**Background**

A builder of sheet-loading machines needs a bellows vacuum suction cup for its grippers. It will be made under contract, fitted to new machines and sold as a spare for machines already in use. Many cups hang on one frame and lift flat sheet and cut parts indoors. The sheet may be bowed, lightly oiled or burred, and some of it is painted or goes on to painting.

**Goals**

- Nominal lip size: 30 mm.
- At 0.6 bar below atmosphere, pull off dry, smooth, level sheet at 27 N.
- Carry 1.4 kg at rest, or 0.9 kg while accelerating upwards at 5 m/s², each with a safety factor of about 2.
- Take up at least 8 mm of height difference between cup and sheet.
- Raise the full 1.4 kg at least 7 mm by vacuum alone, to part the sheet from the stack.
- Seal on sheet lying up to 10° askew.
- Leave no marks or residue that would spoil paint, and never let the machine's metal fitting touch the sheet.
- Withstand oil and burrs.
- Be changed by hand, without tools or glue.

**Constraints**

- The cup fits the machine's existing hollow nipple. Below a flat shoulder this has a stem 9 mm in diameter and 7 mm long, then a bead 10.7 mm in diameter and 4 mm long.
- At first touch the sheet may lie no more than 30 mm below that shoulder.
- The vacuum line has a 4 mm bore, which the cup must not throttle.
- Volume: 50,000 cups a year.

## Design

**1. What the cup has to carry**

The full payload at rest pulls with 1.4 × 9.81 = 13.7 N. The lighter sheet under acceleration pulls with 0.9 × (9.81 + 5) = 13.3 N. The two cases are nearly equal, and the 27 N pull-off target is about twice either.

The cup has two jobs that conflict. It must be soft enough for the vacuum to fold it shut with 13.7 N hanging, and stiff enough not to cave in at 27 N.

**2. One fold and a lip, not two folds**

The nipple takes 11 mm of height, so I give the neck 12 mm. That leaves 18 mm of the 30 mm limit for everything that moves.

I use one full fold above a conical lip. The neck's flat underside, the ceiling, stands 13.7 mm above the free lip, and the cup is 25.7 mm high. When shut, three walls lie on each other: lip, lower cone and shoulder. The travel is about 13.7 − (1.2 + 1.25 + 1.5) = 9.7 mm.

A second fold would add travel. With flanks at 31° it adds about 7.6 mm of height, which makes 33.3 mm and breaks the limit. Squeezed into the 4.3 mm that remain, it gains only 4.3 − 2 × 1.25 = 1.8 mm, and adds another ring that can buckle.

**3. How deep the waist goes**

The pull-off force depends on the area that the vacuum works on. I estimate its diameter as halfway between the waist's opening and the lip's edge. The opening is 18 mm, so the effective circle is 24 mm, and π/4 × 24² × 0.06 N/mm² = 27.1 N.

- **Deeper waist:** a 14 mm opening gives a 22 mm circle and only 22.8 N. Even a waist 20 mm outside, with a 17.5 mm opening, gives a 23.75 mm circle and 26.6 N, just short of the target, and gains only about 0.3 mm of travel.
- **Shallower waist:** 24 mm outside instead of 20.5 mm shortens both cones. At the same slopes it costs 2.3 mm of height and leaves about 7.4 mm of travel, below the 8 mm asked.

The waist is therefore 20.5 mm outside. The crest is 29.8 mm across, just inside the 30 mm lip, so it comes down on the lip's back and not on the sheet.

**4. Walls that fold but do not cave in**

Bending stiffness rises with the cube of thickness, so the walls are graded:

- The lip is 0.7 mm thick at the rim and about 1.2 mm near the waist. The edge follows the sheet while the root supports it.
- The lower cone is 1.25 mm. A 1.5 mm wall would be 1.7 times as stiff and use up more of the vacuum's pull. A 1.0 mm wall would have half the stiffness and buckle inwards sooner under overload.
- The shoulder is 1.5 mm.
- The neck has 3.5 mm of wall around the bead's recess. That is some 22 times as stiff as the lower cone, so the movement stays in the fold.

The outside radius is 1.5 mm at the crest and 0.8 mm at the waist. A 4 mm radius blends the shoulder into the neck.

**5. First contact with the sheet**

A flat land 0.25 mm wide, about 29 mm across, touches first. Behind it the underside rises at 31°, so the contact band can widen inwards as the vacuum flattens the lip.

At 10° of tilt, the two sides of a 30 mm lip differ in height by 30 × sin 10° = 5.2 mm. With the fold half shut, this stays inside the 9.7 mm travel.

**6. Holding the nipple and keeping it off the work**

The bore is 8 mm at the top. The 9 mm stem stretches it by 12.5% there and by 11% at the slightly wider foot, which makes the air seal. The bore is 7 mm long, to match the stem.

Below it, a recess of 11 mm diameter and 5 mm depth takes the bead with 1 mm to spare in length. The load leaves through the step between bore and recess. The bead supports π/4 × (10.7² − 9²) = 26 mm² of it, so 27 N presses with about 1 MPa.

With the fold shut, the ceiling is still about 4 mm above the sheet and the bead ends 1 mm higher. The same gap keeps the air way open: it has π × 11 × 4 = 138 mm² around the recess's mouth, and the mouth itself has π/4 × 11² = 95 mm², against 12.6 mm² in the line.

**7. A compound that paint tolerates**

I choose thermoplastic polyurethane (TPU) of 60 Shore A. It resists oil and cuts from burrs, and it stretches far enough to pass over the bead. Silicone would seal as well, but its traces spoil paint and burrs tear it. Black nitrile rubber resists oil but can leave dark marks.

**8. Moulding a hollow with a narrow mouth**

At 50,000 a year, injection moulding with one cavity is enough: at an assumed minute per shot, the year's work takes 833 hours. Compression-moulded rubber would need a cure in every cycle and flash trimmed near the sealing edge.

The process asks this of the shape:

- Two side jaws free the waist's outside. Their seams are beads 0.2 mm wide and 0.1 mm high, which stop 0.8 mm above the lip plane, clear of the land.
- The core leaves through the lip. Bore and recess widen towards it by 0.5° a side.
- The chamber is 26.2 mm across inside the crest, so the 18 mm waist must stretch by nearly half to strip off the core. The 0.7 mm radius in that groove avoids a sharp notch.
- The melt enters the neck's top face and runs from thick to thin. The land fills last, so its edge needs good venting.
- The core must stay central within about 0.05 mm. At the waist, that error already changes the 1.25 mm wall's stiffness by about 12%, up on one side and down on the other.

The 5 mm neck wall sets the cooling time. I accept that, because the neck has to grip the nipple.

**9. Making**

1. Dry the granules and mould the cup.
2. Open the jaws while the cup is still warm.
3. Push the cup off with the core's central poppet, and blow air under the fold.
4. Cut the gate flush with the top face.
5. Inspect the land against a light for nicks, flash and short filling.

There are no bought parts, cables or hoses in the cup. Nipple, valve and vacuum line belong to the machine.

**10. Fitting and service**

1. Wet the bore.
2. Push the neck over the nipple until the bead snaps into the recess and the top face meets the shoulder.
3. Draw vacuum on a clean plate; check for even folding and leaks.
4. Vent, and check that the cup regains its height.
5. To replace a worn cup, pull it off by the neck.

**11. Check against the brief**

| Target | Verdict |
|---|---|
| 30 mm lip | Met: 30 mm |
| 27 N pull-off at −0.6 bar | To be tested: the area estimate gives 27.1 N, which just reaches the target |
| 1.4 kg at rest, factor about 2 | To be tested: 27 / 13.7 = 1.97 if the pull-off target is reached |
| 0.9 kg at 5 m/s², factor about 2 | To be tested: 27 / 13.3 = 2.03 on the same condition |
| 8 mm height difference | Met on level sheet: about 9.7 mm; at 10° askew one side shuts after about 7.1 mm |
| 7 mm lift with 1.4 kg | To be tested: estimated at about 7.6 mm, some 0.3 mm less than with a 20 mm waist; the shorter cones are also stiffer, which may cost more |
| 10° askew | Travel suffices with the fold half shut; sealing to be tested |
| No marks or residue | To be tested on painted sheet |
| Nipple clear of sheet | Met: about 5 mm with the fold shut |
| Oil and burrs | Compound suits; wear life to be tested |
| Changed by hand | To be tested: the bore must stretch by a third over the bead |
| Fits the nipple | Met: 7 mm bore length, 5 mm recess for the 4 mm bead |
| Sheet within 30 mm of shoulder | Met: 25.7 mm |
| 4 mm line not throttled | Met: 95 mm² at the recess's mouth, the narrowest place below the nipple |
| 50,000 a year | Met with one cavity at the assumed cycle |

Three weak spots remain:

- The fold may buckle inwards at almost the load that pulls the lip off, so wall thickness and core centring need close control.
- The shut fold starts to open at an estimated 15 to 16 N. Accelerating the full 1.4 kg at 5 m/s² pulls with 20.7 N, so the sheet would sag several millimetres.
- On oily sheet the payload should be taken as about half until tested.

design.py (build123d, millimetres) builds the pieces and their assembly, and ends with product, the parts list, where each made piece names the folder of its shop programs. Its other words: bodies: what moves as one, the first standing still; joints: a tree, each at 0 in the pose drawn; holds_by: the pair that keeps a setting, or hand, or load; springs: their two ends; order: each copy with the way it comes from, and how far; show: about six seconds of the product at work; stands: false if it is held, hung or bolted down; mounted: what a wall, door or bench holds; prop: only held or worked on; part_of: the larger machine; limbs: a latch, tab or flap that bends as part of its piece; yearly: how many are made in a year; spec: the ratings, loads, sizes and flows of such a product; turn: leaves its place by turning; tools: tool points with their payload.

FILE: design.py
"""Bellows suction cup, 30 mm, 1.5 folds: one polyurethane moulding that pushes onto a gripper's nipple."""
from math import cos, radians, sin, tan

from build123d import *


HEIGHT = 25.7

# Lip; all slopes are degrees from the horizontal
LIP_D = 30
LIP_SLOPE = 35
RIM_H = 0.6  # the rim stands square to the lip's back
LAND_W = 0.25  # flat ring that first seals on the sheet
UNDER_SLOPE = 31  # the lip thickens toward the waist

# Fold
WAIST_D = 20.5  # opens the inside to 18, which the pull-off force needs
WAIST_R = 0.8
FOLD_SLOPE = 31
CREST_D = 29.8
CREST_R = 1.5
SHOULDER_SLOPE = 41
FOLD_WALL = 1.25  # keeps the drawn-out fold from buckling inward before the lip lets go
SHOULDER_WALL = 1.5
GROOVE_R = 0.7  # inside the crest; the waist stretches by nearly half to strip over it

# Neck; the gripper's push-in nipple has a stem of 9 x 7, which stretches the bore 12% to seal, and a bead of 10.7
NECK_D = 18
BLEND_R = 4
BORE_D = 8
BORE_L = 7
RECESS_D = 11  # room for the nipple's bead
RECESS_R = 0.5
CEILING_Z = 13.7  # flat underside of the neck
CEILING_R = 1
DRAFT = 0.5  # bore and recess

# Seam of the mould's jaws, down each side
SEAM_W = 0.2
SEAM_H = 0.1
SEAM_Z = 0.8  # it ends on the lip's back, clear of the sealing land

# Use
STROKE = 9.7  # until the crest lies on the lip and the shoulder on the waist
TILT = 12  # of the lip, each way about any horizontal line
VACUUM_BAR = 0.6
PULL_OFF_N = 27
PAYLOAD_KG = 1.4  # level sheet at rest, with a safety factor of 2; the same factor leaves 0.9 kg at 5 m/s2
HOSE_BORE = 4  # of the gripper's vacuum line
SHEET_D = 32  # the work: a small round blank that covers the spread lip
SHEET_T = 0.3


def flank(r, z, slope, wall=0):
    """A straight flank of the half section through (r, z), or its parallel one wall higher: (gradient, height on the axis)."""
    gradient = tan(radians(slope))
    return gradient, z - r * gradient + wall / cos(radians(slope))


def at_radius(line, r):
    return r, line[0] * r + line[1]


def corner(a, b):
    """Where two flanks meet."""
    return at_radius(a, (b[1] - a[1]) / (a[0] - b[0]))


def overshoot(radius, below, above):
    """How far the sharp corner of two cones lies beyond its rounding, radially."""
    return radius * (cos(radians(above - below) / 2) / sin(radians(above + below) / 2) - 1)


# Corners of the outside as (r, z), before rounding
RIM = (LIP_D / 2, RIM_H)
HEEL = (LIP_D / 2 - RIM_H * tan(radians(LIP_SLOPE)), 0)
WAIST = at_radius(flank(*RIM, -LIP_SLOPE), WAIST_D / 2 - overshoot(WAIST_R, LIP_SLOPE, FOLD_SLOPE))
CREST = at_radius(flank(*WAIST, FOLD_SLOPE), CREST_D / 2 + overshoot(CREST_R, FOLD_SLOPE, SHOULDER_SLOPE))
TOP = (NECK_D / 2, HEIGHT)
ROOT = at_radius(flank(*CREST, -SHOULDER_SLOPE), NECK_D / 2)

# Corners of the air way, from the lip up to the bore
FOLD_INSIDE = flank(*WAIST, FOLD_SLOPE, FOLD_WALL)
SHOULDER_INSIDE = flank(*CREST, -SHOULDER_SLOPE, -SHOULDER_WALL)
MOUTH = (HEEL[0] - LAND_W, 0)
THROAT = corner(flank(*MOUTH, -UNDER_SLOPE), FOLD_INSIDE)
GROOVE = corner(FOLD_INSIDE, SHOULDER_INSIDE)
EAVE = corner(SHOULDER_INSIDE, flank(0, CEILING_Z, 0))
RECESS_TOP = (RECESS_D / 2, HEIGHT - BORE_L)
RECESS_FOOT = corner(flank(*RECESS_TOP, DRAFT - 90), flank(0, CEILING_Z, 0))
BORE_TOP = (BORE_D / 2, HEIGHT)
BORE_FOOT = corner(flank(*BORE_TOP, DRAFT - 90), flank(*RECESS_TOP, 0))


def make_bellows_cup():
    with BuildPart() as cup:
        # Lip, fold and neck; their fine moulded grain is drawn smooth
        with BuildSketch(Plane.XZ) as outside:
            Polygon((0, 0), HEEL, RIM, WAIST, CREST, ROOT, TOP, (0, HEIGHT), align=None)
            for point, radius in ((WAIST, WAIST_R), (CREST, CREST_R), (ROOT, BLEND_R)):
                fillet(outside.vertices().sort_by_distance(point)[0], radius)
        revolve(axis=Axis.Z)
        # Seams
        with BuildSketch(Plane.XZ):
            add(outside.sketch_local)
            offset(amount=SEAM_H)
            with Locations((0, SEAM_Z)):
                Rectangle(LIP_D, HEIGHT - SEAM_Z, align=Align.MIN, mode=Mode.INTERSECT)
            mirror(about=Plane.YZ)
        extrude(amount=SEAM_W / 2, both=True)
        # Air way: underside of the lip, chamber, recess and bore
        with BuildSketch(Plane.XZ) as inside:
            Polygon((0, 0), MOUTH, THROAT, GROOVE, EAVE, RECESS_FOOT, RECESS_TOP, BORE_FOOT, BORE_TOP, (0, HEIGHT), align=None)
            for point, radius in ((THROAT, WAIST_R + FOLD_WALL), (GROOVE, GROOVE_R), (EAVE, CEILING_R),
                                  (RECESS_FOOT, CEILING_R), (RECESS_TOP, RECESS_R)):
                fillet(inside.vertices().sort_by_distance(point)[0], radius)
        revolve(axis=Axis.Z, mode=Mode.SUBTRACT)
    return cup.part


def make_sheet():
    # What the cup lifts, a blank of painted aluminium; it is no part of the cup
    with BuildPart() as sheet:
        with BuildSketch():
            Circle(SHEET_D / 2)
        extrude(amount=SHEET_T)
    return sheet.part


if __name__ == "__main__":
    assembly = Compound(children=[
        Location((0, 0, SHEET_T)) * make_bellows_cup(),  # Bellows cup-1
        Location((0, 0, 0)) * make_sheet(),  # Sheet-1
    ])

CUP = "Bellows cup-1"
SHEET = "Sheet-1"
NECK = "Bellows cup-neck"  # the stiff zone of the moulding, above the ceiling


def on_axis(z):
    """The point of the centre line at height z above the free lip."""
    return [0, 0, SHEET_T + z]


product = {
    "name": "Bellows suction cup, 30 mm, 1.5 folds",
    "yearly": 50000,
    "part_of": "vacuum gripper of a sheet loader",
    "pieces": {
        "Bellows cup": {"folder": "bellows_cup", "material": "TPU", "finish": "#0e9a60 translucent plastic"},  # 60 Shore A
        "Sheet": {"bought": "painted sheet blank, the work", "material": "aluminium 3003-H14", "finish": "white paint", "prop": True},
    },
    "bodies": {"cup": [CUP], "work": [SHEET]},
    # No axis is driven. The lip lies on the sheet, and the fold's wall alone guides both: straight up, and tilting about the waist.
    # At -0.6 bar it lifts 15 N or more until the crest lies on the lip; under the full payload it is shut after about 7.6, as the shoulder gives.
    # The fold also gives a little sideways, and draws out about 4 before an overloaded lip lets go
    "joints": [{"name": "fold", "type": "turn-slide", "on": "cup", "moves": "work", "at": on_axis(WAIST[1]), "axis": [0, 0, 1],
                "about": [0, 1, 0], "range": {"slide": [0, STROKE], "turn": [-TILT, TILT]}, "holds_by": "load"}],
    # Shoulder, lower cone and lip are their own return spring: they flatten between neck and sheet, under 15 N at full stroke.
    "springs": [{"copy": CUP, "from": [NECK, on_axis(CEILING_Z)], "to": ["work", on_axis(0)]}],
    # The neck leans on its root when the gripper stands askew
    "limbs": [{"name": NECK, "of": CUP, "box": [[-LIP_D, -LIP_D, CEILING_Z], [LIP_D, LIP_D, HEIGHT + 1]],
               "at": [0, 0, CEILING_Z], "axis": [1, 0, 0], "range": [-TILT, TILT]}],
    # Loose, it stands on its lip; at work it hangs on the gripper's nipple, held by the neck alone
    "stands": False, "mounted": [CUP],
    "tools": [{"on": CUP, "at": on_axis(0), "payload_kg": PAYLOAD_KG}],
    "order": [{"put": [CUP]}, {"put": [SHEET], "from": [0, 0, -1], "travel": STROKE}],
    "show": [
        # The vacuum builds; the fold follows the slope of the sheet, then the lean of the gripper
        {"move": {"fold.slide": STROKE / 2, "fold.turn": TILT}, "seconds": 1},
        {"move": {"fold.turn": -TILT}, "seconds": 1},
        {"move": {"fold.turn": 0, NECK: TILT}, "seconds": 1},
        # Full vacuum shuts the fold and holds the sheet up
        {"move": {"fold.slide": STROKE, NECK: 0}, "seconds": 1},
        {"move": {"fold.slide": STROKE}, "seconds": 1},
        # Vented, the fold springs open and sets the sheet down
        {"move": {"fold.slide": 0}, "seconds": 1},
    ],
    "spec": {
        "size": [LIP_D, LIP_D, HEIGHT],  # the cup, without the work
        "grams": 5,
        "flows": [{"of": "air", "bar": -VACUUM_BAR, "in": on_axis(1), "out": on_axis(HEIGHT - 1), "bore": HOSE_BORE}],
        # The sheet's pull is spread all round the lip and fold, and leaves by the bore's step
        "loads": [{"on": CUP, "newtons": PULL_OFF_N, "way": [0, 0, -1], "at": on_axis(0)}, {"in": CUP, "bar": -VACUUM_BAR}],
    },
}
